**Background**

A small furniture maker wants to add a traditional wooden blanket chest to its bedroom range. It follows an old Continental pattern: a plain front, a front and back that spread towards the top, and a domed lid. It stands on the floor of a heated bedroom. Buyers keep blankets and linen in it, sit on it to dress, and move it when they clean or redecorate. Children will play around it. It is sold at a middle price, so cost matters, but so does the look of the old pattern. About 120 will be made a year.

**Goals**

- Hold at least 170 litres below the rim, and 35 kg of linen.
- Keep small things apart from the linen and within easy reach.
- Open with one hand: no more than 55 N at the front of the lid.
- Open to at least 80 degrees, and stay wherever the lid is let go, so that it cannot fall on a hand.
- Lock with a key. The locked lid holds against a 200 N pull at its front edge.
- Keep dust out of the joint at the front and sides.

**Constraints**

- Length at most 1,250 mm with the carrying handles at rest. Depth at most 650 mm over everything that stands out, with the key removed. Height at most 650 mm, shut.
- Empty mass at most 35 kg. Two people carry it, with the linen inside.
- The shut lid carries a seated adult of 90 kg.
- Nothing may latch by itself, and the shut chest must have at least 10 cm² of air openings, in case a child climbs in.
- Room humidity swings between about 40 and 65 per cent over the year. Nothing may split or jam.
- No corner joints may show on the front.

# The design

## What the brief asks of the structure

- **Carrying.** I size for 40 kg of linen in a chest of 30.4 kg. Each handle takes (30.4 + 40) × 9.81 / 2 = 345 N.
- **Sitting.** I take 1,000 N in the middle of the lid.
- **Opening.** I estimate the lid at 8.8 kg. Its weight turns it shut with about 24 N m.
- **Seasons.** The humidity swing moves pine between about 8 and 12 per cent moisture. At 0.27 per cent a point, it moves 1.1 per cent across the grain.

## Choices that set the layout

| Question | Option | At the brief's limits | Result |
|---|---|---|---|
| Timber | Oak | about 51 litres of wood × 0.7 kg = 36 kg before ironwork | too heavy |
| | Pine | 30.4 kg complete | chosen |
| Front corners | Through dovetails | end grain shows on the front | lose |
| | Half-blind dovetails | 5 mm of wood covers the sockets | chosen |
| Dome | Glued down all round | 5 mm of seasonal movement has nowhere to go | splits |
| | Glued shell, fast at the front only | the rear edge slides | chosen |
| Holding the lid | Chain | stops the open lid, but lets it fall | loses |
| | Friction alone | needs 24 N m; (24 + 24) / 0.565 m = 85 N to open | too stiff |
| | Spring and friction | 48 N to open | chosen |

The foot is 470 mm deep, and front and back lean out by 4 degrees. The inside is 996 mm long, 462 mm deep on average and 425 mm high: 195 litres.

## A box that shrinks together

The walls are 20 mm edge-glued pine. All four have level grain, so they change height together. The ends sit 3 mm deep in the front and back, which gives the cramps a shoulder to close against, and eleven dovetails lock each corner.

Three boards make the bottom. Each gap takes up an outer board and half the middle one: 233 mm × 1.1 per cent = 2.6 mm over the year, or 1.3 mm either way. So they are tongued together dry with 2 mm gaps, and must be fitted near 10 per cent moisture. Twenty-four screws hold them up into the walls, because the bottom hangs from the walls when the chest is carried.

A small till at the left end keeps little things out of the linen. Its lid overhangs the side by 12.5 mm for a finger.

## A dome that can move

Seven 18 mm staves form one shell. It is glued to the front rail, and its first stave to the end arches. The remaining 475 mm or so moves about 2.6 mm either way. Its rear edge overhangs the back rail by 3 mm, so the rail stays covered. Six beech buttons hold the shell down; their mortises, and the slots in the hinge straps, leave 4 mm each way.

For the sitter, I ignore the curve and put the whole load on three staves as a flat board: 1,000 N × 996 mm / 4, over 224 × 18² / 6 mm³, gives 21 MPa, against the 24 MPa at which C24 pine is rated. The curved shell is stiffer than that.

The lid stands 2 mm outside the body. A half-round lip covers the joint at the front and sides, hangs 4 mm below the rim, and clears the walls by 2 mm.

## A lid that stays put

I buy a folding stay with two 200 mm arms. With the hinge pin they make a rhombus, so the elbow turns degree for degree with the lid. Its spring gives 12 N m shut and 3 N m open, and its brake is set to 15 N m. The first lift takes (24 − 12 + 15) / 0.565 m = 48 N. The estimated out-of-balance moment is never above about 12 N m, so the brake holds the lid at every angle. A peg stops it at 92 degrees.

The hinge knuckles lie outside the back. Their pins are therefore peened over, and each leaf is riveted through the wall, so undoing the leaf screws does not free the lid. The bottom's screws can still be reached from below.

## A foot that reaches back

The 470 mm foot alone is too narrow for the open lid. With the chest empty, (20.6 kg × 0.235 m − 8.8 kg × 0.14 m) × 9.81 / 0.99 m = about 36 N pushed backward at the top of the lid would tip it. Two heels of folded 4 mm steel, screwed to the back, therefore carry the foot 100 mm further back. Leaving out the heels' own kilogram, tipping now takes (20.6 kg × 0.335 m − 8.8 kg × 0.04 m) × 9.81 / 0.99 m = about 65 N.

If the full chest tips on to its heels, each bears 345 N. At the fold of an 80 mm wide heel that gives 345 N × 100 mm / 213 mm³ = 162 MPa, under the 235 MPa at which S235 yields.

## A lock that never latches alone

Only the key moves the bolt. It slides 10 mm through a keeper on the lid, and its end passes 3 mm beyond. A tumbler holds it at either end of its travel, and two wards stop a key without the right cut. At 200 N the 8 × 3 mm nose, loaded 5 mm from its root, sees 200 × 5 / 32 = 31 MPa. The bolt is weakest between talon and tumbler notch, where 12.5 mm of its depth is left: 73 N × 49 mm / 78 mm³ = 46 MPa, also far below yield.

Two gaps in the rear rim, each 160 × 4.5 mm, give 14 cm² of air.

## Handles that stop level

Each 10 mm bail swings up until it meets two ears on its backplate, which keeps knuckles off the wall. The ears' edges are 41 mm from the grip: 173 N × 41 mm / 98 mm³ = 72 MPa in each arm, of the same 235. The pivots are 332 mm above the floor, over the empty chest's centre of gravity, which I estimate at 300 mm.

## Materials and processes at 120 a year

Stamping dies would not pay, so the sheet parts are laser-cut and folded.

| Pieces | Material | Process | What it asks of the shape |
|---|---|---|---|
| Walls, rails, arches | Pine, 20 and 22 mm | Edge-glue the walls; saw, rout | Round corners; pockets open to the inside |
| Staves, bottom, lip | Pine | Moulder, crosscut | One section along the length |
| Till | Pine, 10 and 15 mm | Saw, round the lid's edges, bore | Straight boards |
| Buttons | Beech | Saw, rebate, drill | Grain along the nib |
| Knob | Walnut | Turn | Coves a tool can enter |
| Hinges, backplates, heels, keeper, bolt | S235, 3 and 4 mm | Laser; fold where bent | Bend radius of at least one thickness |
| Lock plate, case, tumbler, escutcheon | DC01, 1.5 and 2 mm | Laser; fold the case | Holes no smaller than the thickness |
| Posts, key pin, wards, sleeves, pommels | S235 bar | Turn | Shoulders to seat against |
| Bails, hinge pins | S235 bar | Bend; head and peen | One bend radius on the bail |
| Leaf spring | Spring steel, 0.5 mm | Laser, form | Wide bend |
| Key | Cast steel | Investment cast, drill | One flat parting |

I buy the stay, screws, nails, rivets, washers, locknuts, till dowels and tassel.

## Order of assembly

1. Build the till between back and front, then glue on the ends. Sand and varnish.
2. Bolt on the handles. Assemble and grease the lock.
3. Glue the lid frame and the shell, join them, and button the shell down. Add lip and knob; varnish.
4. Fit keeper and hinges, then set the lid on the body.
5. Bring the lock in from below, screw on the stay, and close the bottom last.
6. Screw on the heels and pin on the escutcheon, then add key and tassel.

## Check against the brief

| Target | Verdict |
|---|---|
| 1,250 × 650 × 650 mm | Met: 1,112 over the handles' ears, 641 over knob and heels, 584 high |
| 170 litres | Met: 195 |
| 35 kg empty | 30.4 by calculation; to be weighed |
| 35 kg of linen, carried | Sized for 40 kg; to be tested |
| 55 N to open | 48 N estimated; to be tested |
| Stays where let go | 15 N m against 12; to be tested |
| 80 degrees | Met: 92 |
| 90 kg sitter | 21 MPa on a cautious sum; to be tested |
| 200 N on the locked lid | 46 MPa in the bolt, which yields at 235; whole path to be tested |
| No self-latching; 10 cm² of air | Met: key only; 14 cm² |
| Small things apart | Met: till |
| Dust at front and sides | Lip covers the joint; to be tested |
| Humidity | Room for 4 mm against 2.6 in the dome, 2 against 1.3 in the bottom; to be tested |
| Plain front, no corner joints showing | Met: 5 mm of wood covers the sockets |
| Middle price | Not costed; parts and labour, the lock's above all, must be priced before release |

These weak spots stay open:

- **Tipping.** Even with its heels, the empty chest tips when about 65 N pushes backward at the top of the open lid. The heels leave only 9 mm of the 650 mm of depth. Before release, the empty chest must pass the trade's tip test with its lid open. If it fails, the heels must grow, and the furniture maker must be asked for more depth.
- **Room behind.** The open dome reaches about 160 mm behind the hinge pins, so the chest cannot stand close to a wall. The furniture maker has still to say whether that will do.
- **Pushing the open lid.** On a full chest, 100 N at the top of the lid puts about (100 N × 0.56 m + 12 N m) / 0.097 m = 700 N on each stay bracket. The bracket screws and hinge pins are to be tested at that load.
- **Till lid.** Left up, it props the main lid. It needs a stop short of upright, so that it falls shut by itself; that isn't in the model yet.
- **Lock.** Making it in house keeps the old mechanism, but adds many small parts.

design.py (build123d, millimetres) builds the pieces and their assembly, and ends with product, the parts list, where each made piece names the folder of its shop programs. Its other words: bodies: what moves as one, the first standing still; joins: how the copies of a body hold; joints: a tree, each at 0 in the pose drawn; stops: copies that meet at the end of a range; loops: pins that close a linkage; followers: pushed along until they touch; springs: their two ends; cables: drawn only; order: each copy with the way it comes from, and how far; show: about six seconds of the product at work; pushed: stays until it is moved on; in_place: wound, tied or threaded where it sits; carries: the load of its use; yearly: how many are made in a year; spec: the ratings, loads, sizes and flows of such a product; turn: leaves its place by turning. Part 1 of 2:

FILE: design.py
"""Dome-top pine blanket chest with a till, a lid stay, drop handles and a warded tumbler lock."""
from math import acos, asin, atan, atan2, ceil, cos, degrees, hypot, radians, sin, sqrt, tan

from build123d import *


# Body: walls of edge-glued pine, their grain level
LENGTH, FOOT_DEPTH, HEIGHT, RIM = 1036, 470, 584, 440
LEAN, BOTTOM = 4, 15
WALL = 20
INSIDE = LENGTH - 2 * WALL
COS, TAN = cos(radians(LEAN)), tan(radians(LEAN))
WALL_H = (RIM - BOTTOM) / COS
BOARD_W, BOARD_GAP, TONGUE_T, TONGUE_W = 156, 2, 5, 7  # three bottom boards, with room to swell
TAIL_L, TAIL_W, TAIL_FLARE, TAIL_PLAY = 12, 22, 8, 0.1  # half-blind dovetails
SEAT = 3  # ends and arches are let this far into the long boards, and are cramped home against that shoulder
REBATE, SOCKET_R, CORNER_R = 8, 6, 3  # the pins are rounded to fill the round roots of the tails
BODY_TAILS = [-WALL_H / 2 + 38 * i for i in range(-5, 6)]
PILOTS, PILOT_DEPTH = {1.6: 1.2, 3: 2, 4: 2.6}, 17  # by the size of pin or screw
VENTS, VENT_W, VENT_H = [(-170, 0), (170, 0)], 160, 4.5  # air gaps in the rear rim, should a child climb in


def inner(z):
    """Half the depth between front and back at a height."""
    return FOOT_DEPTH / 2 + z * TAN - WALL / COS


def seated(z):
    """Half the width of an end or arch at a height, without its tails."""
    return inner(z) + SEAT / COS


# Each wall's frame lies on its inside face at the rim: y up the wall, z into the chest
TURN, FLIP = Rot(0, 0, 180), Rot(0, 180, 0)
BACK = Pos(0, inner(RIM), RIM) * Rot(90 - LEAN, 0, 0)
RIGHT = Plane((INSIDE / 2, 0, RIM), x_dir=(0, -1, 0), z_dir=(-1, 0, 0)).location
FRONT, LEFT = TURN * BACK, TURN * RIGHT
EDGE = Pos(inner(RIM), 0) * Rot(0, 0, -LEAN) * Pos(SEAT, 0)  # the leaning edge of an end or arch

# The bottom boards are screwed up into the walls
FOOT_SCREW_L, FOOT_PILOT, SCREW_X = 35, 21, (INSIDE + WALL) / 2
BOARD_SCREWS = [Pos(x, 9) * FLIP for x in range(-450, 451, 180)] + [Pos(x, y) * FLIP for x in (-SCREW_X, SCREW_X) for y in (50, 130)]
MIDDLE_SCREWS = [Pos(x, y) * FLIP for x in (-SCREW_X, SCREW_X) for y in (-45, 45)]
BOARDS = [at * Pos(0, -FOOT_DEPTH / 2) for at in (Pos(), TURN)]
FOOT_SCREWS = [at * hole for at in BOARDS for hole in BOARD_SCREWS] + MIDDLE_SCREWS
WALL_PILOTS = [FRONT.inverse() * BOARDS[0] * at * Pos(0, 0, -BOTTOM) for at in BOARD_SCREWS if abs(at.position.X) < INSIDE / 2]
END_PILOTS = [RIGHT.inverse() * at * Pos(0, 0, -BOTTOM) for at in FOOT_SCREWS if at.position.X > INSIDE / 2]

# Lid: flush with the body inside, 2 proud of it outside
RAIL, RISE = 22, 60
STAVE_T, STAVES, LID_TAILS = 18, 7, [18, 50]
LID_L = INSIDE + 2 * RAIL
EAVE = inner(HEIGHT - RISE) + RAIL / COS
DOME_R = (EAVE**2 + RISE**2) / (2 * RISE)
SOFFIT_R = DOME_R - STAVE_T
DOME = Pos(0, 0, HEIGHT - DOME_R)
INSIDE_ANGLE, SPRINGING, OUTSIDE_ANGLE = (  # where the soffit passes a rail's inside face, its seat and its outside face
    LEAN + degrees(asin((inner(HEIGHT - DOME_R) * COS + u) / SOFFIT_R)) for u in (0, SEAT, RAIL))
STAVE_ANGLE = 2 * SPRINGING / STAVES
STAVE_AT = [DOME * Rot(SPRINGING - (i + 0.5) * STAVE_ANGLE, 0, 0) * Pos(0, 0, SOFFIT_R) for i in range(STAVES)]
# The staves are glued into one shell, which is fast at the front only. As it swells and shrinks it slides over the back rail,
# held down by buttons in long mortises of the arches and by screws in slots of the hinge straps
OVERHANG, SLIDE = 3, 4  # over the back rail; the room in mortises and slots, each way
BUTTON_L, BUTTON_W, BUTTON_H, NIB_L, NIB_T, BUTTON_SCREW_L = 40, 20, 17, 8, 7, 30
MORTISE_W, MORTISE_DEPTH = NIB_T + 1, NIB_L + 1
BUTTON_HOLE = Pos(NIB_L / 2 - BUTTON_L / 2, 0, -BUTTON_H) * FLIP
BUTTON_Z = sqrt(SOFFIT_R**2 - (BUTTON_W / 2) ** 2) - SOFFIT_R  # its edges bear on the soffit
BUTTONS = [side * Pos(INSIDE / 2 - 1, 0, BUTTON_Z) for side in (TURN, Pos())]
BUTTON_PILOTS = [at * BUTTON_HOLE * Pos(0, 0, -BUTTON_H) for at in BUTTONS]
MORTISES = [Pos(0, DOME.position.Z - RIM) * Rot(0, 0, i * STAVE_ANGLE) * Pos(0, SOFFIT_R - BUTTON_H + NIB_T - MORTISE_W / 2) for i in (-2, 0, 2)]
LIP_H, LIP_W, LIP_Z = 10, 7, RIM + 1
LIP_Y = inner(LIP_Z) + RAIL / COS
FRONT_LIP = Pos(0, -LIP_Y, LIP_Z) * Rot(LEAN, 0, 0)
KNOB_Y, ROSE_D, ROSE_T, COVE_R, KNOB_D, KNOB_OUT = 40, 33, 5, 3, 28, 22
SPIGOT_D, SPIGOT_L = 12, 21

# Till, at the left end
TILL_W, TILL_H, TILL_T, TILL_TOP, HOUSING, HOUSED = 130, 60, 10, RIM - 33, 6, 5  # it lies above the handle's nuts
TILL_X, TILL_LOW = TILL_W - INSIDE / 2, TILL_TOP - TILL_H
FLAP_T, FLAP_W, FLAP_L, FLAP_IN, PIVOT_D = 15, 150, 2 * inner(TILL_TOP) - 2, 10, 7
DOWEL_D, DOWEL_HOLE, DOWEL_L, DOWEL_OUT = 6, 6.1, 30, 12  # the till lid turns on two smooth beech dowels
FLAP = Pos(FLAP_IN - INSIDE / 2, 0, TILL_TOP + FLAP_T / 2)

# Ironwork: blackened steel sheet, bent at a radius of one thickness
PLATE, IRON, SHEET = 4, 3, 2
HINGE_X, PIN_D, EYE_R, CURL, STRAP_W, LEAF_W, LEAF_H = 410, 6, 3.2, 280, 35, 62, 115
PIN_Z, PIN_HEAD, NOTCH_W, NOTCH_H, ARRIS = -WALL - IRON - EYE_R, (9, 2), 42, 12, 3
PIN_Y = -PIN_Z * TAN - (IRON + EYE_R) / COS
HINGES = [Pos(-HINGE_X, 0), Pos(HINGE_X, 0)]
PIN = (BACK * Pos(0, PIN_Y, PIN_Z)).position
LEAF_SCREWS, RAIL_SCREWS = [(-17, -34), (17, -34)], [(0, 20), (0, 50)]
LEAF_RIVET, LEAF_RIVET_D, ROVE = (0, -107), 5, (5.3, 15, 1.2)
EDGE_PILOTS = [Rot(90 + LEAN, 0, 0) * Pos(x, -RAIL / 2) for x in (-10, 10)]  # up into the rail, beside the eye
RAIL_PILOTS = [Pos(at) for at in RAIL_SCREWS] + EDGE_PILOTS
STRAP_SCREWS = [at * Pos(0, 0, IRON) for at in RAIL_PILOTS]
STRAP_SLOT, SLOT_W, SLOT_SCREW_L = BACK.inverse() * STAVE_AT[-1] * FLIP * Pos(0, 0, IRON), 4.5, 16

# Lid stay: a bought one that folds away inside the lid. Its arms make a rhombus with the hinge pin, so its elbow turns degree for degree
# with the lid. The drum at the elbow holds a spring (12 N m shut, 3 N m open) and a brake, set to 15 N m: together they hold
# the lid (24 N m shut) wherever it is let go
OPEN, STAY_L, STAY_RISE, STAY_DROP = 92, 200, 20, 10  # seen from the pin, its brackets lie so many degrees above and below level
STAY_W, STAY_T, STUD_D, STUD_HEAD, STAY_PLAY, DRUM_D, DRUM_T, PEG_D, PEG_X = 20, 5, 10, (18, 2.5), 0.3, 60, 14, 8, 20
STAY_PLATE, STAY_SCREWS = (44, 62, 8), [(x, y) for x in (-13, 13) for y in (-22, 22)]
UPPER_ARM, LOWER_ARM = (Vector(STAY_L, 0).rotate(Axis.Z, a) for a in (-STAY_DROP, STAY_RISE))
UPPER_STUD, LOWER_STUD = (Vector(-PIN.Y, PIN.Z - RIM) + arm for arm in (LOWER_ARM, UPPER_ARM))
UPPER_Z, LOWER_Z = IRON + STAY_PLAY, IRON + STAY_PLAY + STAY_T + DRUM_T
STUDS, ELBOW = [RIGHT * Pos(UPPER_STUD), RIGHT * Pos(LOWER_STUD)], RIGHT * Pos(UPPER_STUD + UPPER_ARM)

# Heels: folded plates that carry the foot further back, so that the open lid doesn't tip the empty chest so easily
HEEL_X, HEEL_W, HEEL_H, HEEL_OUT, HEEL_R = 360, 80, 110, 100, 15
HEEL_SCREWS = [(x, y) for x in (-25, 25) for y in (35, 95)]
HEELS = [Pos(x, WALL * TAN - RIM / COS, -WALL) for x in (-HEEL_X, HEEL_X)]  # in the back's frame, at its outside face on the floor

HANDLE_Y, POMMEL_X, POMMEL_D, POMMEL_H = -108, 41, 18, 22  # the handles lie above the centre of gravity
SHANK_D, PITCH, SHANK_L, THREAD_L = 8, 1.25, 24, 16  # M8
BAIL_D, BAIL_W, BAIL_DROP, BAIL_R, JOURNAL, BAIL_OUT = 10, 130, 65, 15, 20, 10
BACKPLATE_H, EAR_H, EAR_OUT, BOLT_HOLE, JOURNAL_HOLE, NUT_SEAT = 75, 40, 38, 9, 11, (26, 13)
HANDLES = [end * Pos(0, HANDLE_Y, -WALL) * FLIP for end in (LEFT, RIGHT)]
POMMELS = [(-POMMEL_X, 0), (POMMEL_X, 0)]

# Lock, greased as it is put together: its frame lies on the key's axis, on the front's inside face
KEY_DROP, KEY_D, BOW, BOW_Z = 93, 8, (32, 22, 5), -62
SHIELD_T, SHIELD_Y = 1.5, -7
SHIELD_PINS, SHIELD_PIN_D, SHIELD_PIN_L = [(0, -32), (0, 32)], 1.6, 15
LOCK = FRONT * Pos(0, -KEY_DROP)
SHIELD = LOCK * Pos(0, SHIELD_Y, -WALL) * FLIP
SHIELD_PILOTS = [FRONT.inverse() * SHIELD * Pos(at) for at in SHIELD_PINS]
BIT_R, BIT_T, BIT_L, KEY_TIP, KEY_PIN_D, KEY_BORE = 18, 4, 19, 22, 4, 16
CASE_X, CASE_LOW, CASE_HIGH, CASE_Z, FOOT_X, MOUTH_X = 55, -22, 58, 31, 75, 38
CASE_Y = (CASE_LOW + CASE_HIGH) / 2
LOCK_SCREWS = [(x, CASE_Y + y) for x in (-67, 67) for y in (-27, 27)]
POSTS, POST_D, COLLAR_D, TAIL_D, RIVET_HEAD = [(-35, 26), (25, 26)], 6, 10, 4, (6.5, 1.2)
BOLT_Z, BOLT_LOW, BOLT_HIGH, THROW, NOSE = 15, 5, 37, 10, (42, 8)
BOLT_PLAY, TALON_FLARE = 0.8, 4  # the bolt may rest off its mark either way, and the bit still finds the talon
TUMBLER_Z, HEEL, TOE, TOE_R = BOLT_Z + IRON + 0.1, (-7, 12.5), (17, 42), 5  # a short belly, so that a dry bit can't wedge it
BELLY, BELLY_R, BELLY_LOW = (-3, -10), 23, 8  # the bit holds the tumbler up along this arc
COLLAR_Z = TUMBLER_Z + SHEET + 0.5
LUG, STUMP_D, STUMP_L, STUMP_TAIL, STUMP_SINK = (11, 34.5), 4, 4, 3, 0.75
WARDS = [(side * 8.5, -8.5) for side in (-1, 1)]  # one each side of the keyhole: a wrong key neither locks nor unlocks
SPRING_T, SPRING_W, SPRING_Z, SPRING_ROOT, RIVETS, RIVET_D = 0.5, 9, 19, (-52, -35), [-47, -39.5], 2.5
SPRING_SET = 3  # degrees that the leaf is bent beyond its seat
KEEPER_X, KEEPER_Z, KEEPER_TIP, KEEPER_PLAY, FLANGE = 45, (8, 28), 21.5, 2.5, (44, KEY_DROP + 2, 54)
KEEPER_SCREWS = [(x, KEY_DROP + y) for x in (11, 31) for y in (13, 47)]
TASSEL_L, TASSEL_D, CORD = 82, 42, 47
BOW_END = (LOCK * Pos(0, 0, BOW_Z - BOW[1] / 2 + BOW[2] / 2)).position

ON, UNDER = (Align.CENTER, Align.CENTER, Align.MIN), (Align.CENTER, Align.CENTER, Align.MAX)


def strip(start, heading, thick, runs):
    """Side view of bent strip. A run is a length, or a bend's inside radius and its angle to the left."""
    with BuildSketch() as side:
        with BuildLine():
            at, way = Vector(start), Vector(1, 0).rotate(Axis.Z, heading)
            for run in runs:
                edge = JernArc(at, way, run[0] + thick / 2, run[1]) if isinstance(run, tuple) else Line(at, at + way * run)
                at, way = edge @ 1, edge % 1
        trace(line_width=thick)
    return side.sketch


def turned(*profile):
    """A round piece from its (radius, z) corners."""
    with BuildPart() as p:
        with BuildSketch(Plane.XZ):
            Polygon((0, profile[0][1]), *profile, (0, profile[-1][1]))
        revolve(axis=Axis.Z)
    return p.part


def keyhole(play):
    with BuildSketch() as s:
        Circle(KEY_D / 2 + play)
        SlotCenterPoint((0, -BIT_R / 2), (0, 0), BIT_T + 2 * play)
    return s.sketch


def countersink(size, thick=IRON):
    CounterSinkHole(size / 2 + 0.25, size, depth=thick + 1, counter_sink_angle=90)


def pilot(size, depth=PILOT_DEPTH):
    Hole(PILOTS[size] / 2, depth)


def on_dome(radius, angle):
    """(y, z) in the back's frame."""
    p = (BACK.inverse() * DOME * Rot(-angle, 0, 0) * Pos(0, 0, radius)).position
    return p.Y, p.Z


# ---------------------------------------------------------------- woodwork
WALL_SECTION = [(0, 0), (-WALL_H, 0), (WALL * TAN - WALL_H, -WALL), (WALL * TAN, -WALL)]
RAIL_SECTION = [(RAIL * TAN, -RAIL), on_dome(DOME_R, degrees(asin(EAVE / DOME_R))),
                on_dome(DOME_R, SPRINGING), on_dome(SOFFIT_R, SPRINGING), on_dome(SOFFIT_R, INSIDE_ANGLE), (0, 0)]
BACK_RAIL_SECTION = [(RAIL * TAN, -RAIL), on_dome(SOFFIT_R, OUTSIDE_ANGLE), on_dome(SOFFIT_R, INSIDE_ANGLE),
                     (ARRIS, 0), (ARRIS * TAN, -ARRIS)]  # the straps bend round this edge
SOCKET_X = INSIDE / 2 + REBATE - SOCKET_R


def socketed(section, length, tails):
    """A bevelled board with a seat and dovetail sockets in both ends."""
    with BuildPart() as p:
        with BuildSketch(Plane.YZ):
            Polygon(*section)
        extrude(amount=length / 2, both=True)
        with Locations([(side * (INSIDE / 2 + WALL), 0, -SEAT) for side in (-1, 1)]):
            Box(2 * WALL, 2 * RIM, WALL, align=ON, mode=Mode.SUBTRACT)
        with BuildSketch(Plane.XY.offset(-SEAT - TAIL_L)):
            with Locations([(side * (SOCKET_X + WALL), y) for side in (-1, 1) for y in tails]):
                RectangleRounded(2 * WALL, TAIL_W, SOCKET_R)
        extrude(amount=TAIL_L, taper=TAIL_FLARE, mode=Mode.SUBTRACT)
        mouths = p.edges().filter_by_position(Axis.Z, -SEAT - 0.01, 0.01 - SEAT)
        fillet([e for e in mouths if SOCKET_X < abs(e.center().X) < length / 2 - 1 and any(abs(e.center().Y - y) < TAIL_W / 2 for y in tails)], CORNER_R)
    return p.part


def housings(side):
    """The till's two housings as (x, y, width, height), and its pivot hole; side is -1 in the front."""
    low, high = (TILL_LOW - RIM) / COS, (TILL_TOP - RIM) / COS
    return [(side * (TILL_X + TILL_T / 2), (low + high) / 2, TILL_T + 0.2, high - low + 2 * CORNER_R),
            (side * (TILL_X - TILL_W / 2), low + TILL_T / 2 + 0.3, TILL_W + 2 * CORNER_R, TILL_T + 0.6),
            ], (side * FLAP.position.X, high + FLAP_T / 2 + DOWEL_OUT / 2 * TAN)


def long_wall(side):
    grooves, pivot = housings(side)
    with BuildPart() as p:
        add(socketed(WALL_SECTION, LENGTH, BODY_TAILS))
        with BuildSketch():
            for x, y, w, h in grooves:
                with Locations((x, y)):
                    RectangleRounded(w, h, CORNER_R)
        extrude(amount=-HOUSING, mode=Mode.SUBTRACT)
        with Locations(pivot):
            Hole(PIVOT_D / 2, DOWEL_OUT)
        with Locations(WALL_PILOTS):
            pilot(3, FOOT_PILOT)
    return p.part


def make_front():
    with BuildPart() as p:
        add(long_wall(-1))
        with BuildSketch(Plane((0, -KEY_DROP, 0))):
            add(keyhole(1))
        extrude(amount=-WALL, mode=Mode.SUBTRACT)
        with Locations((0, -KEY_DROP)), Locations(LOCK_SCREWS):
            pilot(3)
        with Locations(SHIELD_PILOTS):
            pilot(SHIELD_PIN_D, SHIELD_PIN_L - SHIELD_T)
    return p.part


def make_back():
    with BuildPart() as p:
        add(long_wall(1))
        with BuildSketch():
            with Locations(HINGES):  # the straps pass through the rim
                RectangleRounded(NOTCH_W, 2 * NOTCH_H, CORNER_R)
            with Locations(VENTS):
                RectangleRounded(VENT_W, 2 * VENT_H, CORNER_R)
        extrude(amount=-WALL, mode=Mode.SUBTRACT)
        with Locations([at * Pos(x, y, -WALL) * FLIP for at in HINGES for x, y in LEAF_SCREWS]):
            pilot(4)
        with Locations([at * Pos(x, y) * FLIP for at in HEELS for x, y in HEEL_SCREWS]):
            pilot(4)
        with Locations(HINGES), Locations(LEAF_RIVET):
            Hole(LEAF_RIVET_D / 2 + 0.1)
    return p.part


def make_front_rail():
    with BuildPart() as p:
        add(socketed(RAIL_SECTION, LID_L, LID_TAILS))
        with Locations((0, KNOB_Y)):
            Hole(SPIGOT_D / 2)
        with Locations((0, -KEY_DROP)), Locations(KEEPER_SCREWS):
            pilot(4)
    return p.part


def make_back_rail():
    with BuildPart() as p:
        add(socketed(BACK_RAIL_SECTION, LID_L, LID_TAILS))
        with Locations(HINGES), Locations(RAIL_PILOTS):
            pilot(4)
    return p.part


TIP = TAIL_W / 2 - TAIL_PLAY
ROOT = TIP - TAIL_L * tan(radians(TAIL_FLARE))
TAIL = [(0, -ROOT), (TAIL_L - TAIL_PLAY, -TIP), (TAIL_L - TAIL_PLAY, TIP), (0, ROOT)]


def tail():
    """One tail on a strip of its panel's edge."""
    with BuildSketch() as s:
        Polygon(*TAIL)
        Rectangle(SEAT, TAIL_W + 2 * CORNER_R, align=(Align.MAX, Align.CENTER))
        fillet(s.vertices().group_by(Axis.X)[1].sort_by(Axis.Y)[1:3], CORNER_R)
    return s.sketch


def tailed(panel, thick, tails):
    """A panel with rebated dovetails along both leaning edges."""
    with BuildPart() as p:
        extrude(panel, amount=thick, dir=(0, 0, -1))
        with BuildSketch(Plane.XY.offset(-thick)):
            with Locations([EDGE * Pos(0, y) for y in tails]):
                add(tail())
            mirror(about=Plane.YZ)
        extrude(amount=thick - REBATE, dir=(0, 0, 1))
    return p.part


def make_left_end():
    with BuildSketch() as panel:
        Polygon((-seated(BOTTOM), BOTTOM - RIM), (seated(BOTTOM), BOTTOM - RIM), (seated(RIM), 0), (-seated(RIM), 0))
    with BuildPart() as p:
        add(tailed(panel.sketch, WALL, BODY_TAILS))
        with Locations((0, HANDLE_Y)), Locations(POMMELS):
            CounterBoreHole(BOLT_HOLE / 2, NUT_SEAT[0] / 2, NUT_SEAT[1])
        with Locations(END_PILOTS):
            pilot(3, FOOT_PILOT)
    return p.part


def make_right_end():
    with BuildPart() as p:
        add(make_left_end())
        with Locations(LOWER_STUD), Locations(STAY_SCREWS):
            pilot(4)
    return p.part


ARCH_X, ARCH_Y = SOFFIT_R * sin(radians(SPRINGING)), DOME.position.Z + SOFFIT_R * cos(radians(SPRINGING)) - RIM


def make_left_arch():
    with BuildSketch() as panel:
        with BuildLine():
            Polyline((-ARCH_X, ARCH_Y), (-seated(RIM), 0), (seated(RIM), 0), (ARCH_X, ARCH_Y))
            RadiusArc((-ARCH_X, ARCH_Y), (ARCH_X, ARCH_Y), SOFFIT_R)
        make_face()
    with BuildPart() as p:
        add(tailed(panel.sketch, RAIL, LID_TAILS))
        with BuildSketch(), Locations(MORTISES):
            SlotCenterToCenter(BUTTON_W + 2 * SLIDE, MORTISE_W)
        extrude(amount=-MORTISE_DEPTH, mode=Mode.SUBTRACT)
    return p.part


def make_right_arch():
    with BuildPart() as p:
        add(make_left_arch())
        with Locations(UPPER_STUD), Locations(STAY_SCREWS):
            pilot(4)
    return p.part


def make_stave(span=STAVE_ANGLE):
    with BuildPart() as p:
        with BuildSketch(Plane.YZ), Locations((0, -SOFFIT_R)):
            Circle(DOME_R)
            Circle(SOFFIT_R, mode=Mode.SUBTRACT)
            Polygon((0, 0), *[Vector(0, 2 * DOME_R).rotate(Axis.Z, STAVE_ANGLE / 2 - a) for a in (span, 0)], mode=Mode.INTERSECT)
        extrude(amount=LID_L / 2, both=True)
    return p.part


def make_button_stave():
    with BuildPart() as p:
        add(make_stave())
        with Locations(BUTTON_PILOTS):
            pilot(4, BUTTON_SCREW_L - BUTTON_H)
    return p.part


def make_hinge_stave():
    with BuildPart() as p:
        add(make_stave(2 * STAVE_ANGLE))
        split(bisect_by=Plane(STAVE_AT[-1].inverse() * BACK).offset(-RAIL - OVERHANG))
        with Locations(HINGES), Locations(FLIP):
            pilot(4, SLOT_SCREW_L - IRON)
    return p.part

def make_button():
    with BuildPart() as p:
        with Locations((NIB_L, 0, -BUTTON_H)):
            Box(BUTTON_L, BUTTON_W, BUTTON_H, align=(Align.MAX, Align.CENTER, Align.MIN))
        Box(NIB_L, BUTTON_W, BUTTON_H - NIB_T, align=(Align.MIN, Align.CENTER, Align.MAX), mode=Mode.SUBTRACT)
        with Locations(BUTTON_HOLE):
            countersink(4, BUTTON_H)
    return p.part


def bead(length):
    """Half-round moulding along x, its nose toward -y."""
    with BuildPart() as p:
        with BuildSketch(Plane.YZ):
            SlotOverall(2 * LIP_W, LIP_H)
            split(bisect_by=Plane.YZ, keep=Keep.BOTTOM)
        extrude(amount=length / 2 + LIP_H, both=True)
    return p.part


def make_front_lip():
    with BuildPart() as p:
        add(bead(LID_L))
        for side in (-1, 1):  # the mitres stand upright once the lip leans
            split(bisect_by=Plane((side * LID_L / 2, 0, 0), z_dir=Vector(-side, -1, 0).rotate(Axis.X, -LEAN)))
    return p.part


def make_side_lip():
    with BuildPart() as p:
        add(bead(2 * LIP_Y))
        split(bisect_by=Plane((-LIP_Y, 0, 0), z_dir=(1, -1, 0)))
        split(bisect_by=Plane.YZ.offset(LIP_Y), keep=Keep.BOTTOM)
    return p.part


MIDDLE_W = FOOT_DEPTH - 2 * (BOARD_W + BOARD_GAP)

def make_bottom_board():
    with BuildPart() as p:
        with BuildSketch(Plane.YZ):
            Polygon((0, 0), (BOARD_W, 0), (BOARD_W, BOTTOM), (-BOTTOM * TAN, BOTTOM))
            with Locations((BOARD_W, BOTTOM / 2)):
                Rectangle(2 * TONGUE_W, TONGUE_T + 0.2, mode=Mode.SUBTRACT)
        extrude(amount=LENGTH / 2, both=True)
        with Locations(BOARD_SCREWS):
            countersink(3, BOTTOM)
    return p.part


def make_middle_board():
    with BuildPart() as p:
        with BuildSketch(Plane.YZ), Locations((0, BOTTOM / 2)):
            Rectangle(MIDDLE_W, BOTTOM)
            Rectangle(MIDDLE_W + 2 * TONGUE_W, TONGUE_T)
        extrude(amount=LENGTH / 2, both=True)
        with Locations(MIDDLE_SCREWS):
            countersink(3, BOTTOM)
    return p.part


def housed(low, height, width):
    """A till board whose ends lean with the walls, and stop short of the floors of its housings."""
    a, b = (inner(z) + HOUSED for z in (low, low + height))
    with BuildPart() as p:
        with BuildSketch(Plane.YZ):
            Polygon((-a, 0), (a, 0), (b, height), (-b, height))
        extrude(amount=width)
    return p.part


def make_till_side():
    return housed(TILL_LOW, TILL_H, TILL_T)


def make_till_floor():
    return housed(TILL_LOW, TILL_T, TILL_W)


def make_till_lid():
    with BuildPart() as p:
        with BuildSketch(Plane.XZ), Locations((FLAP_W / 2 - FLAP_T / 2, 0)):
            SlotOverall(FLAP_W, FLAP_T)
        extrude(amount=FLAP_L / 2, both=True)
        with Locations(Plane.XZ.offset(FLAP_L / 2), Plane.XZ.offset(-FLAP_L / 2)):
            Hole(DOWEL_HOLE / 2, DOWEL_L - DOWEL_OUT)
    return p.part


def knob_outline():
    """Ball, cove and rose from the crown down, as (radius, z)."""
    ball, drop = KNOB_D / 2, KNOB_OUT - ROSE_T - COVE_R
    cove = Vector(sqrt((ball + COVE_R) ** 2 - drop**2), ROSE_T + COVE_R)
    waist = cove + (Vector(0, KNOB_OUT) - cove).normalized() * COVE_R
    with BuildLine() as line:
        ThreePointArc((0, KNOB_OUT + ball), (ball, KNOB_OUT), waist)
        RadiusArc(waist, (cove.X, ROSE_T), -COVE_R)
        FilletPolyline((cove.X, ROSE_T), (ROSE_D / 2, ROSE_T), (ROSE_D / 2, 0), radius=COVE_R)
    return line.wire()


def make_knob():
    with BuildPart() as p:
        with BuildSketch(Plane.XZ):
            with BuildLine():
                add(knob_outline())
                Polyline((ROSE_D / 2, 0), (0, 0), (0, KNOB_OUT + KNOB_D / 2))
            make_face()
        revolve(axis=Axis.Z)
        Cylinder(SPIGOT_D / 2 - 0.05, SPIGOT_L, align=UNDER)
    return p.part


# ---------------------------------------------------------------- hinges and handles
CRANK_Y = IRON * tan(radians(45 + LEAN / 2))


def strap_runs():
    """From the eye: flat under the rail, up its inside, and across the rear stave."""
    (y, z), flat = on_dome(0, 0), 4
    leg = (-PIN_Z - IRON) * COS - (CRANK_Y - PIN_Y) * COS * TAN
    reach, across = hypot(SOFFIT_R - 2 * IRON, flat), z - 2 * IRON
    knee = degrees(acos(across / reach) + asin(flat / reach))
    rise = y + sqrt(reach**2 - across**2) - CRANK_Y
    roll = 90 + LEAN - knee - SPRINGING + STAVE_ANGLE
    return [(EYE_R, CURL), leg, (IRON, -90 - LEAN), rise, (IRON, knee), flat, (SOFFIT_R - IRON, roll)]


LEAF_RUNS = [LEAF_H, (EYE_R, -CURL)]
LEAF_GAP = (STRAP_W + 1, 9)


def make_hinge_strap():
    eye = Vector(PIN_Y, PIN_Z) + Vector(EYE_R + IRON / 2, 0).rotate(Axis.Z, LEAN - CURL)
    with BuildPart() as p:
        with BuildSketch(Plane.YZ):
            add(strip(eye, 90 + LEAN - CURL, IRON, strap_runs()))
        extrude(amount=STRAP_W / 2, both=True)
        tip = p.faces().filter_by(GeomType.PLANE).sort_by(Axis.Z)[-1]
        fillet(tip.edges().sort_by(SortBy.LENGTH)[:2], STRAP_W / 2 - 1)
        with Locations(STRAP_SCREWS):
            countersink(4)
        with BuildSketch(STRAP_SLOT):
            SlotCenterToCenter(2 * SLIDE, SLOT_W, rotation=90)
        extrude(amount=2 * IRON, both=True, mode=Mode.SUBTRACT)
    return p.part


def make_hinge_leaf():
    with BuildPart() as p:
        with BuildSketch(Plane.YZ):
            add(strip((PIN_Y - LEAF_H, -WALL - IRON / 2), 0, IRON, LEAF_RUNS))
        extrude(amount=LEAF_W / 2, both=True)
        fillet(p.edges().filter_by(Axis.Z).group_by(Axis.Y)[0], LEAF_W / 3)
        with Locations((0, PIN_Y, PIN_Z)):
            Box(LEAF_GAP[0], 2 * LEAF_GAP[1], WALL, mode=Mode.SUBTRACT)
        with Locations([Pos(x, y, -WALL - IRON) * FLIP for x, y in LEAF_SCREWS]):
            countersink(4)
        with Locations(LEAF_RIVET):
            Hole(LEAF_RIVET_D / 2 + 0.1, WALL + IRON)
    return p.part


PIN_END = LEAF_W / 2 + 0.2
HINGE_PIN = [(PIN_HEAD[0] / 2, -PIN_END - PIN_HEAD[1]), (PIN_HEAD[0] / 2, -PIN_END), (PIN_D / 2, -PIN_END), (PIN_D / 2, LEAF_W / 2)]


def make_hinge_pin():
    return turned(*HINGE_PIN, (PIN_HEAD[0] / 2, LEAF_W / 2), (PIN_D / 2, LEAF_W / 2 + PIN_HEAD[1]))  # peened over


def make_heel():
    """From its tip along the floor, then up the back."""
    tip = Vector(PLATE / 2, -HEEL_OUT).rotate(Axis.Z, LEAN)
    fold = 2 * PLATE * tan(radians(45 + LEAN / 2))  # the bend's share of each leg
    with BuildPart() as p:
        with BuildSketch(Plane.YZ):
            add(strip(tip, 90 + LEAN, PLATE, [HEEL_OUT - fold, (PLATE, -90 - LEAN), HEEL_H - fold]))
        extrude(amount=HEEL_W / 2, both=True)
        flats = p.faces().filter_by(GeomType.PLANE)
        ends = [flats.sort_by(Axis.Z)[0], flats.sort_by(Axis.Y)[-1]]
        fillet([e for end in ends for e in end.edges().sort_by(SortBy.LENGTH)[:2]], HEEL_R)
        with Locations([Pos(x, y, -PLATE) * FLIP for x, y in HEEL_SCREWS]):
            countersink(4, PLATE)
    return p.part


EAR, SPAN = EAR_OUT - 2 * PLATE, BAIL_W - 3 * PLATE
BACKPLATE_RUNS = [EAR, (PLATE, 90), SPAN, (PLATE, 90), EAR]
BACKPLATE_W, BACKPLATE_R, POMMEL_R = SPAN - PLATE, 20, 6


def make_backplate():
    with BuildPart() as p:
        with BuildSketch(Plane.XZ.offset(-BAIL_D / 2)):  # the bail stops level, under the ears
            add(strip((-BAIL_W / 2, EAR_OUT), -90, PLATE, BACKPLATE_RUNS))
        extrude(amount=EAR_H, dir=(0, 1, 0))
        fillet(p.edges().filter_by(Axis.X).group_by(Axis.Z)[-1].group_by(Axis.Y)[-1], BACKPLATE_R)
        with Locations((0, BAIL_D / 2 + EAR_H - BACKPLATE_H / 2)):
            Box(BACKPLATE_W, BACKPLATE_H, PLATE, align=ON)
        fillet(p.edges().filter_by(Axis.Z).group_by(Axis.Y)[0], BACKPLATE_R)
        with Locations(POMMELS):
            Hole(BOLT_HOLE / 2)
    return p.part


def make_pommel():
    with BuildPart() as p:
        Cylinder(POMMEL_D / 2, POMMEL_H, align=ON)
        fillet(p.edges().sort_by(Axis.Z)[-1], POMMEL_R)
        Cylinder(SHANK_D / 2, SHANK_L, align=UNDER)
        chamfer(p.edges().sort_by(Axis.Z)[0], 1)
        with Locations(Plane.YZ), Locations((0, BAIL_OUT)):
            Hole(JOURNAL_HOLE / 2)
    return p.part


def make_bail():
    x, end = BAIL_W / 2, BAIL_W / 2 - BAIL_R - JOURNAL
    with BuildPart() as p:
        with BuildLine():
            FilletPolyline((end, 0), (x, 0), (x, -BAIL_DROP), (-x, -BAIL_DROP), (-x, 0), (-end, 0), radius=BAIL_R)
        with BuildSketch(Plane.YZ.offset(end)):
            Circle(BAIL_D / 2)
        sweep()
    return p.part


# ---------------------------------------------------------------- lock
CASE_W, CASE_H = 2 * (CASE_X - SHEET - 1), CASE_HIGH - CASE_LOW - 2 * (SHEET + 1)
FOOT, SIDE = FOOT_X - CASE_X - 2 * SHEET, CASE_Z - 4 * SHEET
CASE_RUNS = [FOOT, (SHEET, 90), SIDE, (SHEET, -90), CASE_W + 2, (SHEET, -90), SIDE, (SHEET, 90), FOOT]
SKIRT = CASE_Z - 2 * SHEET - 0.5
SKIRT_RUNS = [SKIRT, (SHEET, -90), CASE_H + 2, (SHEET, -90), SKIRT]


def make_lock_case():
    with BuildPart() as p:
        with BuildSketch(Plane.XZ.offset(-CASE_Y)):
            add(strip((-FOOT_X, 1.5 * SHEET), 0, SHEET, CASE_RUNS))
        extrude(amount=CASE_H / 2, both=True)
        with BuildSketch(Plane.YZ):
            add(strip((CASE_LOW - SHEET / 2, CASE_Z - SHEET - SKIRT), 90, SHEET, SKIRT_RUNS))
        extrude(amount=CASE_W / 2, both=True)
        with Locations((MOUTH_X, CASE_Y + CASE_H / 2)):  # the keeper's way in
            Box(CASE_X, CASE_X, CASE_X, align=Align.MIN, mode=Mode.SUBTRACT)
        with Locations((0, 0), *POSTS):
            Hole(TAIL_D / 2 + 0.1)
        with Locations((0, 0, 2 * SHEET)), Locations(LOCK_SCREWS):
            countersink(3)
        with Locations(Plane.XZ.offset(-CASE_HIGH)), Locations([(x, SPRING_Z) for x in RIVETS]):
            Hole(RIVET_D / 2 + 0.1, SHEET)
    return p.part


def make_lock_plate():
    with BuildPart() as p:
        with BuildSketch():
            with Locations((0, CASE_Y)):
                RectangleRounded(2 * FOOT_X, CASE_HIGH - CASE_LOW + 2 * SHEET, 3)
            add(keyhole(0.6), mode=Mode.SUBTRACT)
        extrude(amount=SHEET)
        with Locations(*POSTS, *LOCK_SCREWS):
            Hole(TAIL_D / 2 + 0.15)
        with Locations(WARDS), Locations(FLIP):
            CounterSinkHole(STUMP_TAIL / 2, STUMP_TAIL / 2 + STUMP_SINK, counter_sink_angle=90)
    return p.part


STUMP = [(STUMP_TAIL / 2 - 0.05, SHEET), (STUMP_D / 2, SHEET), (STUMP_D / 2, SHEET + STUMP_L)]


def make_stump():
    """The wards in the lock plate, and the lug in the tumbler."""
    return turned((STUMP_TAIL / 2 + STUMP_SINK, 0), (STUMP[0][0], STUMP_SINK + 0.05), *STUMP)  # riveted flush


def riveted(shank):
    """A shank that seats inside the case's back, with its tail headed outside."""
    (head, high), z = RIVET_HEAD, CASE_Z + SHEET
    return turned(*shank, (TAIL_D / 2, CASE_Z), (TAIL_D / 2, z), (head / 2, z), (head / 2, z + high))


POST = [(TAIL_D / 2, 0.2), (TAIL_D / 2, SHEET), (POST_D / 2, SHEET), (POST_D / 2, COLLAR_Z),
        (COLLAR_D / 2, COLLAR_Z), (COLLAR_D / 2, CASE_Z)]
KEY_PIN = [(KEY_PIN_D / 2 - 0.8, KEY_TIP - KEY_BORE + 1), (KEY_PIN_D / 2 - 0.1, KEY_TIP - KEY_BORE + 2),
           (KEY_PIN_D / 2 - 0.1, KEY_TIP + 0.1), (COLLAR_D / 2, KEY_TIP + 0.1), (COLLAR_D / 2, CASE_Z)]
SLEEVE_L, SLEEVE_BORE = BOLT_Z - SHEET - 0.1, POST_D + 0.2


def make_lock_post():
    return riveted(POST)


def make_key_pin():
    return riveted(KEY_PIN)


def make_sleeve():
    with BuildPart() as p:
        Cylinder(COLLAR_D / 2, SLEEVE_L, align=ON)
        Hole(SLEEVE_BORE / 2)
    return p.part


def make_bolt():
    (left, y), (right, _) = POSTS
    talon = 2 * sqrt(BIT_R**2 - (BOLT_LOW + TALON_FLARE) ** 2) - THROW  # the bit leaves it after one throw
    tilt = (LUG[1] - y) / (LUG[0] - left)  # the notches lean with the lug's arc, so a push on the bolt can't lift it
    half, r = STUMP_D / 2 + BOLT_PLAY + 0.1, STUMP_D / 2
    with BuildPart() as p:
        with BuildSketch() as s:
            with Locations((left - THROW - 7, BOLT_LOW)):
                Rectangle(right - left + THROW + 14, BOLT_HIGH - BOLT_LOW, align=Align.MIN)
            with Locations((0, BOLT_HIGH)):
                Rectangle(*NOSE, align=(Align.MIN, Align.MAX))
            chamfer(s.vertices().group_by(Axis.X)[-1], 2)
            with Locations((-THROW / 2, BOLT_LOW)):
                RectangleRounded(talon, 2 * (BIT_R + 2 - BOLT_LOW), 1, mode=Mode.SUBTRACT)
            chamfer(s.vertices().group_by(Axis.Y)[0].sort_by(Axis.X)[1:3], TALON_FLARE)
            with Locations([(x - THROW / 2, y) for x, y in POSTS]):
                SlotCenterToCenter(THROW + 2 * BOLT_PLAY - 0.3, POST_D + 0.3, mode=Mode.SUBTRACT)
            with Locations(LUG, (LUG[0] - THROW, LUG[1])):
                Polygon(*[(u - tilt * v, v) for u, v in ((-half, -r), (half, -r), (half, 2 * r), (-half, 2 * r))], mode=Mode.SUBTRACT)
        extrude(amount=IRON)
    return p.part


def make_tumbler():
    x, y = POSTS[0]
    with BuildPart() as p:
        with BuildSketch() as s:
            Polygon((x - 7, y - 6), HEEL, (TOE[0], BELLY_LOW), TOE, (0, TOE[1]), (x - 7, y + 6))
            fillet(s.vertices().filter_by(lambda v: v.Y > HEEL[1] + 1), TOE_R)
            with Locations(BELLY):
                Circle(BELLY_R, mode=Mode.SUBTRACT)
        extrude(amount=SHEET)
        with Locations((x, y)):
            Hole(POST_D / 2 + 0.1)
        with Locations((*LUG, SHEET)):
            CounterSinkHole(STUMP_TAIL / 2, STUMP_TAIL / 2 + STUMP_SINK, counter_sink_angle=90)
    return p.part


def spring_runs(radius=3):
    """From the root under the case's top, down on to the tumbler's toe."""
    dx, dy = TOE[0] - TOE_R - SPRING_ROOT[1], CASE_HIGH - SPRING_T - radius - TOE[1] + TOE_R
    angle = degrees(atan2(dy, dx) - asin((TOE_R - radius) / hypot(dx, dy)))
    return [SPRING_ROOT[1] - SPRING_ROOT[0], (radius, -angle), round(hypot(dx, dy)) + 4]


def make_leaf_spring():
    with BuildPart() as p:
        with BuildSketch(Plane.XY.offset(SPRING_Z)):
            add(strip((SPRING_ROOT[0], CASE_HIGH - SPRING_T / 2), 0, SPRING_T, spring_runs()))
        extrude(amount=SPRING_W / 2, both=True)
        with Locations(Plane.XZ.offset(-CASE_HIGH)), Locations([(x, SPRING_Z) for x in RIVETS]):
            Hole(RIVET_D / 2 + 0.1, SHEET)
    return p.part


KEEPER_RUNS = [FLANGE[0] - PLATE, (PLATE, 90), KEEPER_Z[1] - 2 * PLATE]


def keeper_tongue():
    """The part below the flange, as (y, z); the bolt passes through its eye."""
    with BuildSketch() as s:
        with Locations((KEEPER_TIP, KEEPER_Z[0])):
            Rectangle(FLANGE[1] - KEEPER_TIP, KEEPER_Z[1] - KEEPER_Z[0], align=Align.MIN)
        fillet(s.vertices().group_by(Axis.X)[0], 5)
        with Locations((BOLT_HIGH - NOSE[1] / 2, BOLT_Z + IRON / 2)):
            RectangleRounded(NOSE[1] + 2 * KEEPER_PLAY, IRON + 2 * KEEPER_PLAY, 1, mode=Mode.SUBTRACT)
    return s.sketch


def make_keeper():
    with BuildPart() as p:
        with BuildSketch(Plane.XZ.offset(-FLANGE[1])):
            add(strip((KEEPER_X - FLANGE[0], PLATE / 2), 0, PLATE, KEEPER_RUNS))
        extrude(amount=FLANGE[2], dir=(0, 1, 0))
        with BuildSketch(Plane.YZ.offset(KEEPER_X)):
            add(keeper_tongue())
        extrude(amount=PLATE)
        with Locations((0, 0, PLATE)), Locations(KEEPER_SCREWS):
            countersink(4, PLATE)
    return p.part


def key_casting():
    wide, long, thick = BOW
    neck = BOW_Z + long / 2
    with BuildPart() as p:
        with BuildSketch(Plane.YZ), Locations((0, BOW_Z)):
            SlotOverall(wide, long)
            SlotOverall(wide - 2 * thick, long - 2 * thick, mode=Mode.SUBTRACT)
        extrude(amount=thick / 2, both=True)
        fillet(p.edges().filter_by(Axis.X, reverse=True), 2)
        add(turned((2, neck - 3), (5.5, neck + 3), (5.5, neck + 5), (KEY_D / 2, neck + 7), (KEY_D / 2, KEY_TIP)))
        with BuildSketch(Plane.XY.offset(KEY_TIP)):
            Circle(BIT_R)
            Rectangle(BIT_T, 2 * BIT_R, align=(Align.CENTER, Align.MAX), mode=Mode.INTERSECT)
        extrude(amount=-BIT_L)
        with Locations((0, -hypot(*WARDS[0]), 0)):  # the cut that clears the wards
            Box(2 * BIT_T, STUMP_D + 2, SHEET + STUMP_L + 2, align=ON, mode=Mode.SUBTRACT)
    return p.part


def make_key():
    with BuildPart() as p:
        add(key_casting())
        with Locations((0, 0, KEY_TIP)):
            Hole(KEY_PIN_D / 2, KEY_BORE)
    return p.part


def make_escutcheon():
    with BuildPart() as p:
        with BuildSketch():
            with BuildLine():
                RadiusArc((15.5, 0), (11, 17), -34)
                Line((11, 17), (12, 20))
                ThreePointArc((12, 20), (5.5, 26), (10, 34))
                RadiusArc((10, 34), (3, 38), -9)
                RadiusArc((3, 38), (0, 48), -8)
                mirror(about=Plane.YZ)
                mirror(about=Plane.XZ)
            make_face()
            with Locations((0, -SHIELD_Y)):
                add(keyhole(0.8), mode=Mode.SUBTRACT)
            with Locations(SHIELD_PINS):
                Circle(SHIELD_PIN_D / 2 + 0.1, mode=Mode.SUBTRACT)
        extrude(amount=SHIELD_T)
    return p.part


# ---------------------------------------------------------------- bought parts
def make_tassel():
    with BuildPart() as p:
        with BuildSketch(Plane.XZ):
            with BuildLine():
                Spline((0, 0), (7.5, -9), (6, -22), tangents=((1, 0), (-0.3, -1)))
                ThreePointArc((6, -22), (9, -25), (8, -29))
                Spline((8, -29), (14, -45), (TASSEL_D / 2, 4 - TASSEL_L))
                Polyline((TASSEL_D / 2, 4 - TASSEL_L), (TASSEL_D / 2 - 4, -TASSEL_L), (0, -TASSEL_L), (0, 0))
            make_face()
        revolve(axis=Axis.Z)
    return p.part


def stud(low):
    """A pivot of the stay, for an arm that lies from low up."""
    (head, high), top = STUD_HEAD, low + STAY_T + STAY_PLAY
    return turned((STUD_D / 2, 0), (STUD_D / 2, top), (head / 2, top), (head / 2, top + high))


def make_stay_bracket(arm_z):
    with BuildPart() as p:
        with BuildSketch():
            RectangleRounded(*STAY_PLATE)
        extrude(amount=IRON)
        Cylinder(STAY_W / 2, arm_z - STAY_PLAY, align=ON)
        add(stud(arm_z))
        with Locations((0, 0, IRON)), Locations(STAY_SCREWS):
            countersink(4)
    return p.part


def make_lower_arm():
    """From the elbow toward -x."""
    with BuildPart() as p:
        with BuildSketch():
            SlotCenterPoint((-STAY_L / 2, 0), (0, 0), STAY_W)
            with Locations((0, 0), (-STAY_L, 0)):
                Circle(STUD_D / 2 + 0.05, mode=Mode.SUBTRACT)
        extrude(amount=STAY_T)
    return p.part


def make_upper_arm():
    """It carries the drum, and the peg that stops the lower arm."""
    with BuildPart() as p:
        add(make_lower_arm())
        Cylinder(DRUM_D / 2, STAY_T + DRUM_T, align=ON)
        add(stud(STAY_T + DRUM_T))
        with Locations(Rot(0, 0, STAY_RISE + STAY_DROP + OPEN) * Pos(-PEG_X, -(STAY_W + PEG_D) / 2)):
            Cylinder(PEG_D / 2, 2 * STAY_T + DRUM_T, align=ON)
    return p.part


def make_screw(d, length):
    return turned((d, 0), (d / 2, -d / 2), (d / 2, 1.2 * d - length), (d / 25, -length))

def make_nail(d, length, head):
    """A round-headed nail or screw."""
    return turned((d / 2, head), (d, head / 2), (d, 0), (d / 2, 0), (d / 2, 2 * d - length), (d / 10, -length))


def make_rivet(d, grip):
    with BuildPart() as p:
        with BuildSketch(Plane.XZ):
            with BuildLine():
                RadiusArc((0, 0.6 * d), (0.875 * d, 0), d)
                Polyline((0.875 * d, 0), (d / 2, 0), (d / 2, -grip), (0.875 * d, -grip))
                RadiusArc((0.875 * d, -grip), (0, -grip - 0.6 * d), d)
                Line((0, -grip - 0.6 * d), (0, 0.6 * d))
            make_face()
        revolve(axis=Axis.Z)
    return p.part


def make_dowel(lead=0.8):
    return turned((DOWEL_D / 2 - lead, 0), (DOWEL_D / 2, lead), (DOWEL_D / 2, DOWEL_L - lead), (DOWEL_D / 2 - lead, DOWEL_L))


def make_washer(bore, d, thick):
    with BuildPart() as p:
        Cylinder(d / 2, thick, align=ON)
        Hole(bore / 2)
    return p.part


def make_nut():
    with BuildPart() as p:
        with BuildSketch():
            RegularPolygon(6.5, 6, major_radius=False)
        extrude(amount=6.8)
        add(turned((6.1, 6.8), (5.2, 9.2)))  # the collar with its nylon ring
        Hole(SHANK_D / 2)
    return p.part


if __name__ == "__main__":
    bottom_board, stave, button_stave, button = make_bottom_board(), make_stave(), make_button_stave(), make_button()
    side_lip, strap, leaf, hinge_pin = make_side_lip(), make_hinge_strap(), make_hinge_leaf(), make_hinge_pin()
    backplate, pommel, bail, post, sleeve = make_backplate(), make_pommel(), make_bail(), make_lock_post(), make_sleeve()
    heel = make_heel()
    screw, button_screw, lock_screw = make_screw(4, 20), make_screw(4, BUTTON_SCREW_L), make_screw(3, 20)
    dowel, stump, nut, washer, rove = make_dowel(), make_stump(), make_nut(), make_washer(8.4, 24, 2), make_washer(*ROVE)
    rivet, leaf_rivet = make_rivet(RIVET_D, SHEET + SPRING_T), make_rivet(LEAF_RIVET_D, IRON + WALL + ROVE[2])
    foot_screw, stave_screw, shield_pin = make_screw(3, FOOT_SCREW_L), make_nail(4, SLOT_SCREW_L, 2.8), make_nail(SHIELD_PIN_D, SHIELD_PIN_L, 1.2)

    buttons = [at * end for at in STAVE_AT[1::2] for end in BUTTONS]
    seats = [at * Pos(x, y, NUT_SEAT[1] - WALL) * FLIP for at in HANDLES for x, y in POMMELS]
    assembly = Compound(children=[
        BACK * make_back(),  # Back-1
        FRONT * make_front(),  # Front-1
        LEFT * make_left_end(),  # Left end-1
        RIGHT * make_right_end(),  # Right end-1
        *[at * bottom_board for at in BOARDS],  # Bottom board
        Pos() * make_middle_board(),  # Middle board-1
        *[at * foot_screw for at in FOOT_SCREWS],  # Bottom screw
        Pos(TILL_X, 0, TILL_LOW) * make_till_side(),  # Till side-1
        Pos(-INSIDE / 2, 0, TILL_LOW) * make_till_floor(),  # Till floor-1
        FLAP * make_till_lid(),  # Till lid-1
        *[FLAP * Rot(a, 0, 0) * Pos(0, 0, FLAP_L / 2 + DOWEL_OUT - DOWEL_L) * dowel for a in (90, -90)],  # Till dowel
        FRONT * make_front_rail(),  # Front rail-1
        BACK * make_back_rail(),  # Back rail-1
        LEFT * make_left_arch(),  # Left arch-1
        RIGHT * make_right_arch(),  # Right arch-1
        *[at * stave for at in STAVE_AT[:-1:2]],  # Stave
        *[at * button_stave for at in STAVE_AT[1::2]],  # Button stave
        STAVE_AT[-1] * make_hinge_stave(),  # Hinge stave-1
        *[at * button for at in buttons],  # Button
        *[at * BUTTON_HOLE * button_screw for at in buttons],  # Button screw
        FRONT_LIP * make_front_lip(),  # Front lip-1
        *[Pos(0, 0, LIP_Z) * at * Rot(0, 0, 90) * Pos(0, -LID_L / 2) * side_lip for at in (FLIP, Pos())],  # Side lip
        FRONT * Pos(0, KNOB_Y, -RAIL) * FLIP * make_knob(),  # Knob-1
        *[BACK * at * strap for at in HINGES],  # Hinge strap
        *[BACK * at * leaf for at in HINGES],  # Hinge leaf
        *[BACK * at * Pos(0, PIN_Y, PIN_Z) * Rot(0, -90, 0) * hinge_pin for at in HINGES],  # Hinge pin
        *[BACK * at * hole * screw for at in HINGES for hole in STRAP_SCREWS],  # Rail screw
        *[BACK * at * STRAP_SLOT * stave_screw for at in HINGES],  # Stave screw
        *[BACK * at * Pos(x, y, -WALL - IRON) * FLIP * screw for at in HINGES for x, y in LEAF_SCREWS],  # Leaf screw
        *[BACK * at * Pos(LEAF_RIVET) * rove for at in HINGES],  # Rove
        *[BACK * at * Pos(*LEAF_RIVET, -WALL - IRON) * FLIP * leaf_rivet for at in HINGES],  # Leaf rivet
        STUDS[0] * make_stay_bracket(UPPER_Z),  # Upper stay bracket-1
        ELBOW * Pos(0, 0, UPPER_Z) * Rot(0, 0, -STAY_DROP) * make_upper_arm(),  # Upper stay arm-1
        ELBOW * Pos(0, 0, LOWER_Z) * Rot(0, 0, STAY_RISE) * make_lower_arm(),  # Lower stay arm-1
        STUDS[1] * make_stay_bracket(LOWER_Z),  # Lower stay bracket-1
        *[at * Pos(x, y, IRON) * screw for at in STUDS for x, y in STAY_SCREWS],  # Stay screw
        *[BACK * at * heel for at in HEELS],  # Heel
        *[BACK * at * Pos(x, y, -PLATE) * FLIP * screw for at in HEELS for x, y in HEEL_SCREWS],  # Heel screw
        *[at * backplate for at in HANDLES],  # Backplate
        *[at * Pos(x, y, PLATE) * pommel for at in HANDLES for x, y in POMMELS],  # Pommel
        *[at * Pos(0, 0, PLATE + BAIL_OUT) * bail for at in HANDLES],  # Bail
        *[at * washer for at in seats],  # Washer
        *[at * Pos(0, 0, 2) * nut for at in seats],  # Nut
        LOCK * make_lock_plate(),  # Lock plate-1
        LOCK * make_lock_case(),  # Lock case-1
        *[LOCK * Pos(at) * post for at in POSTS],  # Lock post
        *[LOCK * Pos(*at, SHEET) * sleeve for at in POSTS],  # Sleeve
        LOCK * Pos(*POSTS[1], COLLAR_Z - 1.6) * make_washer(6.4, 12, 1.6),  # Bolt washer-1
        LOCK * make_key_pin(),  # Key pin-1
        *[LOCK * Pos(at) * stump for at in WARDS],  # Ward
        LOCK * Pos(0, 0, BOLT_Z) * make_bolt(),  # Bolt-1
        LOCK * Pos(0, 0, TUMBLER_Z) * make_tumbler(),  # Tumbler-1
        LOCK * Pos(*LUG, TUMBLER_Z + SHEET) * FLIP * stump,  # Tumbler lug-1
        LOCK * make_leaf_spring(),  # Leaf spring-1
        *[LOCK * Pos(x, CASE_HIGH + SHEET, SPRING_Z) * Rot(-90, 0, 0) * rivet for x in RIVETS],  # Spring rivet
        *[LOCK * Pos(x, y, 2 * SHEET) * lock_screw for x, y in LOCK_SCREWS],  # Lock screw
        LOCK * make_keeper(),  # Keeper-1
        *[LOCK * Pos(x, y, PLATE) * screw for x, y in KEEPER_SCREWS],  # Keeper screw
        SHIELD * make_escutcheon(),  # Escutcheon-1
        *[SHIELD * Pos(x, y, SHIELD_T) * shield_pin for x, y in SHIELD_PINS],  # Escutcheon pin
        LOCK * Rot(0, 0, -90) * make_key(),  # Key-1
        Pos(BOW_END - (0, 0, CORD)) * make_tassel(),  # Tassel-1
    ])


def copies(name, count):
    return [f"{name}-{i + 1}" for i in range(count)]


def made(material, finish, *names, **more):
    return {name: {"folder": name.lower().replace(" ", "_"), "material": material, "finish": finish, **more} for name in names}


def put(names, way, travel):
    return {"put": names.split(", ") if isinstance(names, str) else names, "from": list(way), "travel": travel}


def hinge(name, on, at, axis, **more):
    return {"name": name, "type": "hinge", "on": on, "moves": name, "at": list(at), "axis": list(axis), **more}


X, Y, Z = Vector(1, 0, 0), Vector(0, 1, 0), Vector(0, 0, 1)
FRONT_IN, BACK_IN, FRONT_UP, BACK_UP = Plane(FRONT).z_dir, Plane(BACK).z_dir, Plane(FRONT).y_dir, Plane(BACK).y_dir
ALL_STAVES = ["Stave-1", "Button stave-1", "Stave-2", "Button stave-2", "Stave-3", "Button stave-3", "Hinge stave-1"]
STAY = ["Upper stay bracket", "Upper stay arm", "Lower stay arm", "Lower stay bracket"]
BLACK, HONEY = "blackened steel", "#dc9c52 pine"
KEY_STOP = ceil(degrees(acos(BOLT_LOW / BIT_R) + asin(BIT_T / 2 / BIT_R)))  # the bit meets the bolt's underside
BOLT_RANGE = [-BOLT_PLAY, THROW + BOLT_PLAY]
FLAP_UP = RIM - FLAP.position.Z
FLAP_OPEN = 90 + degrees(atan(FLAP_IN / FLAP_UP) - asin(FLAP_T / 2 / hypot(FLAP_IN, FLAP_UP)))

product = {
    "name": "Dome-top pine blanket chest",
    "yearly": 120,
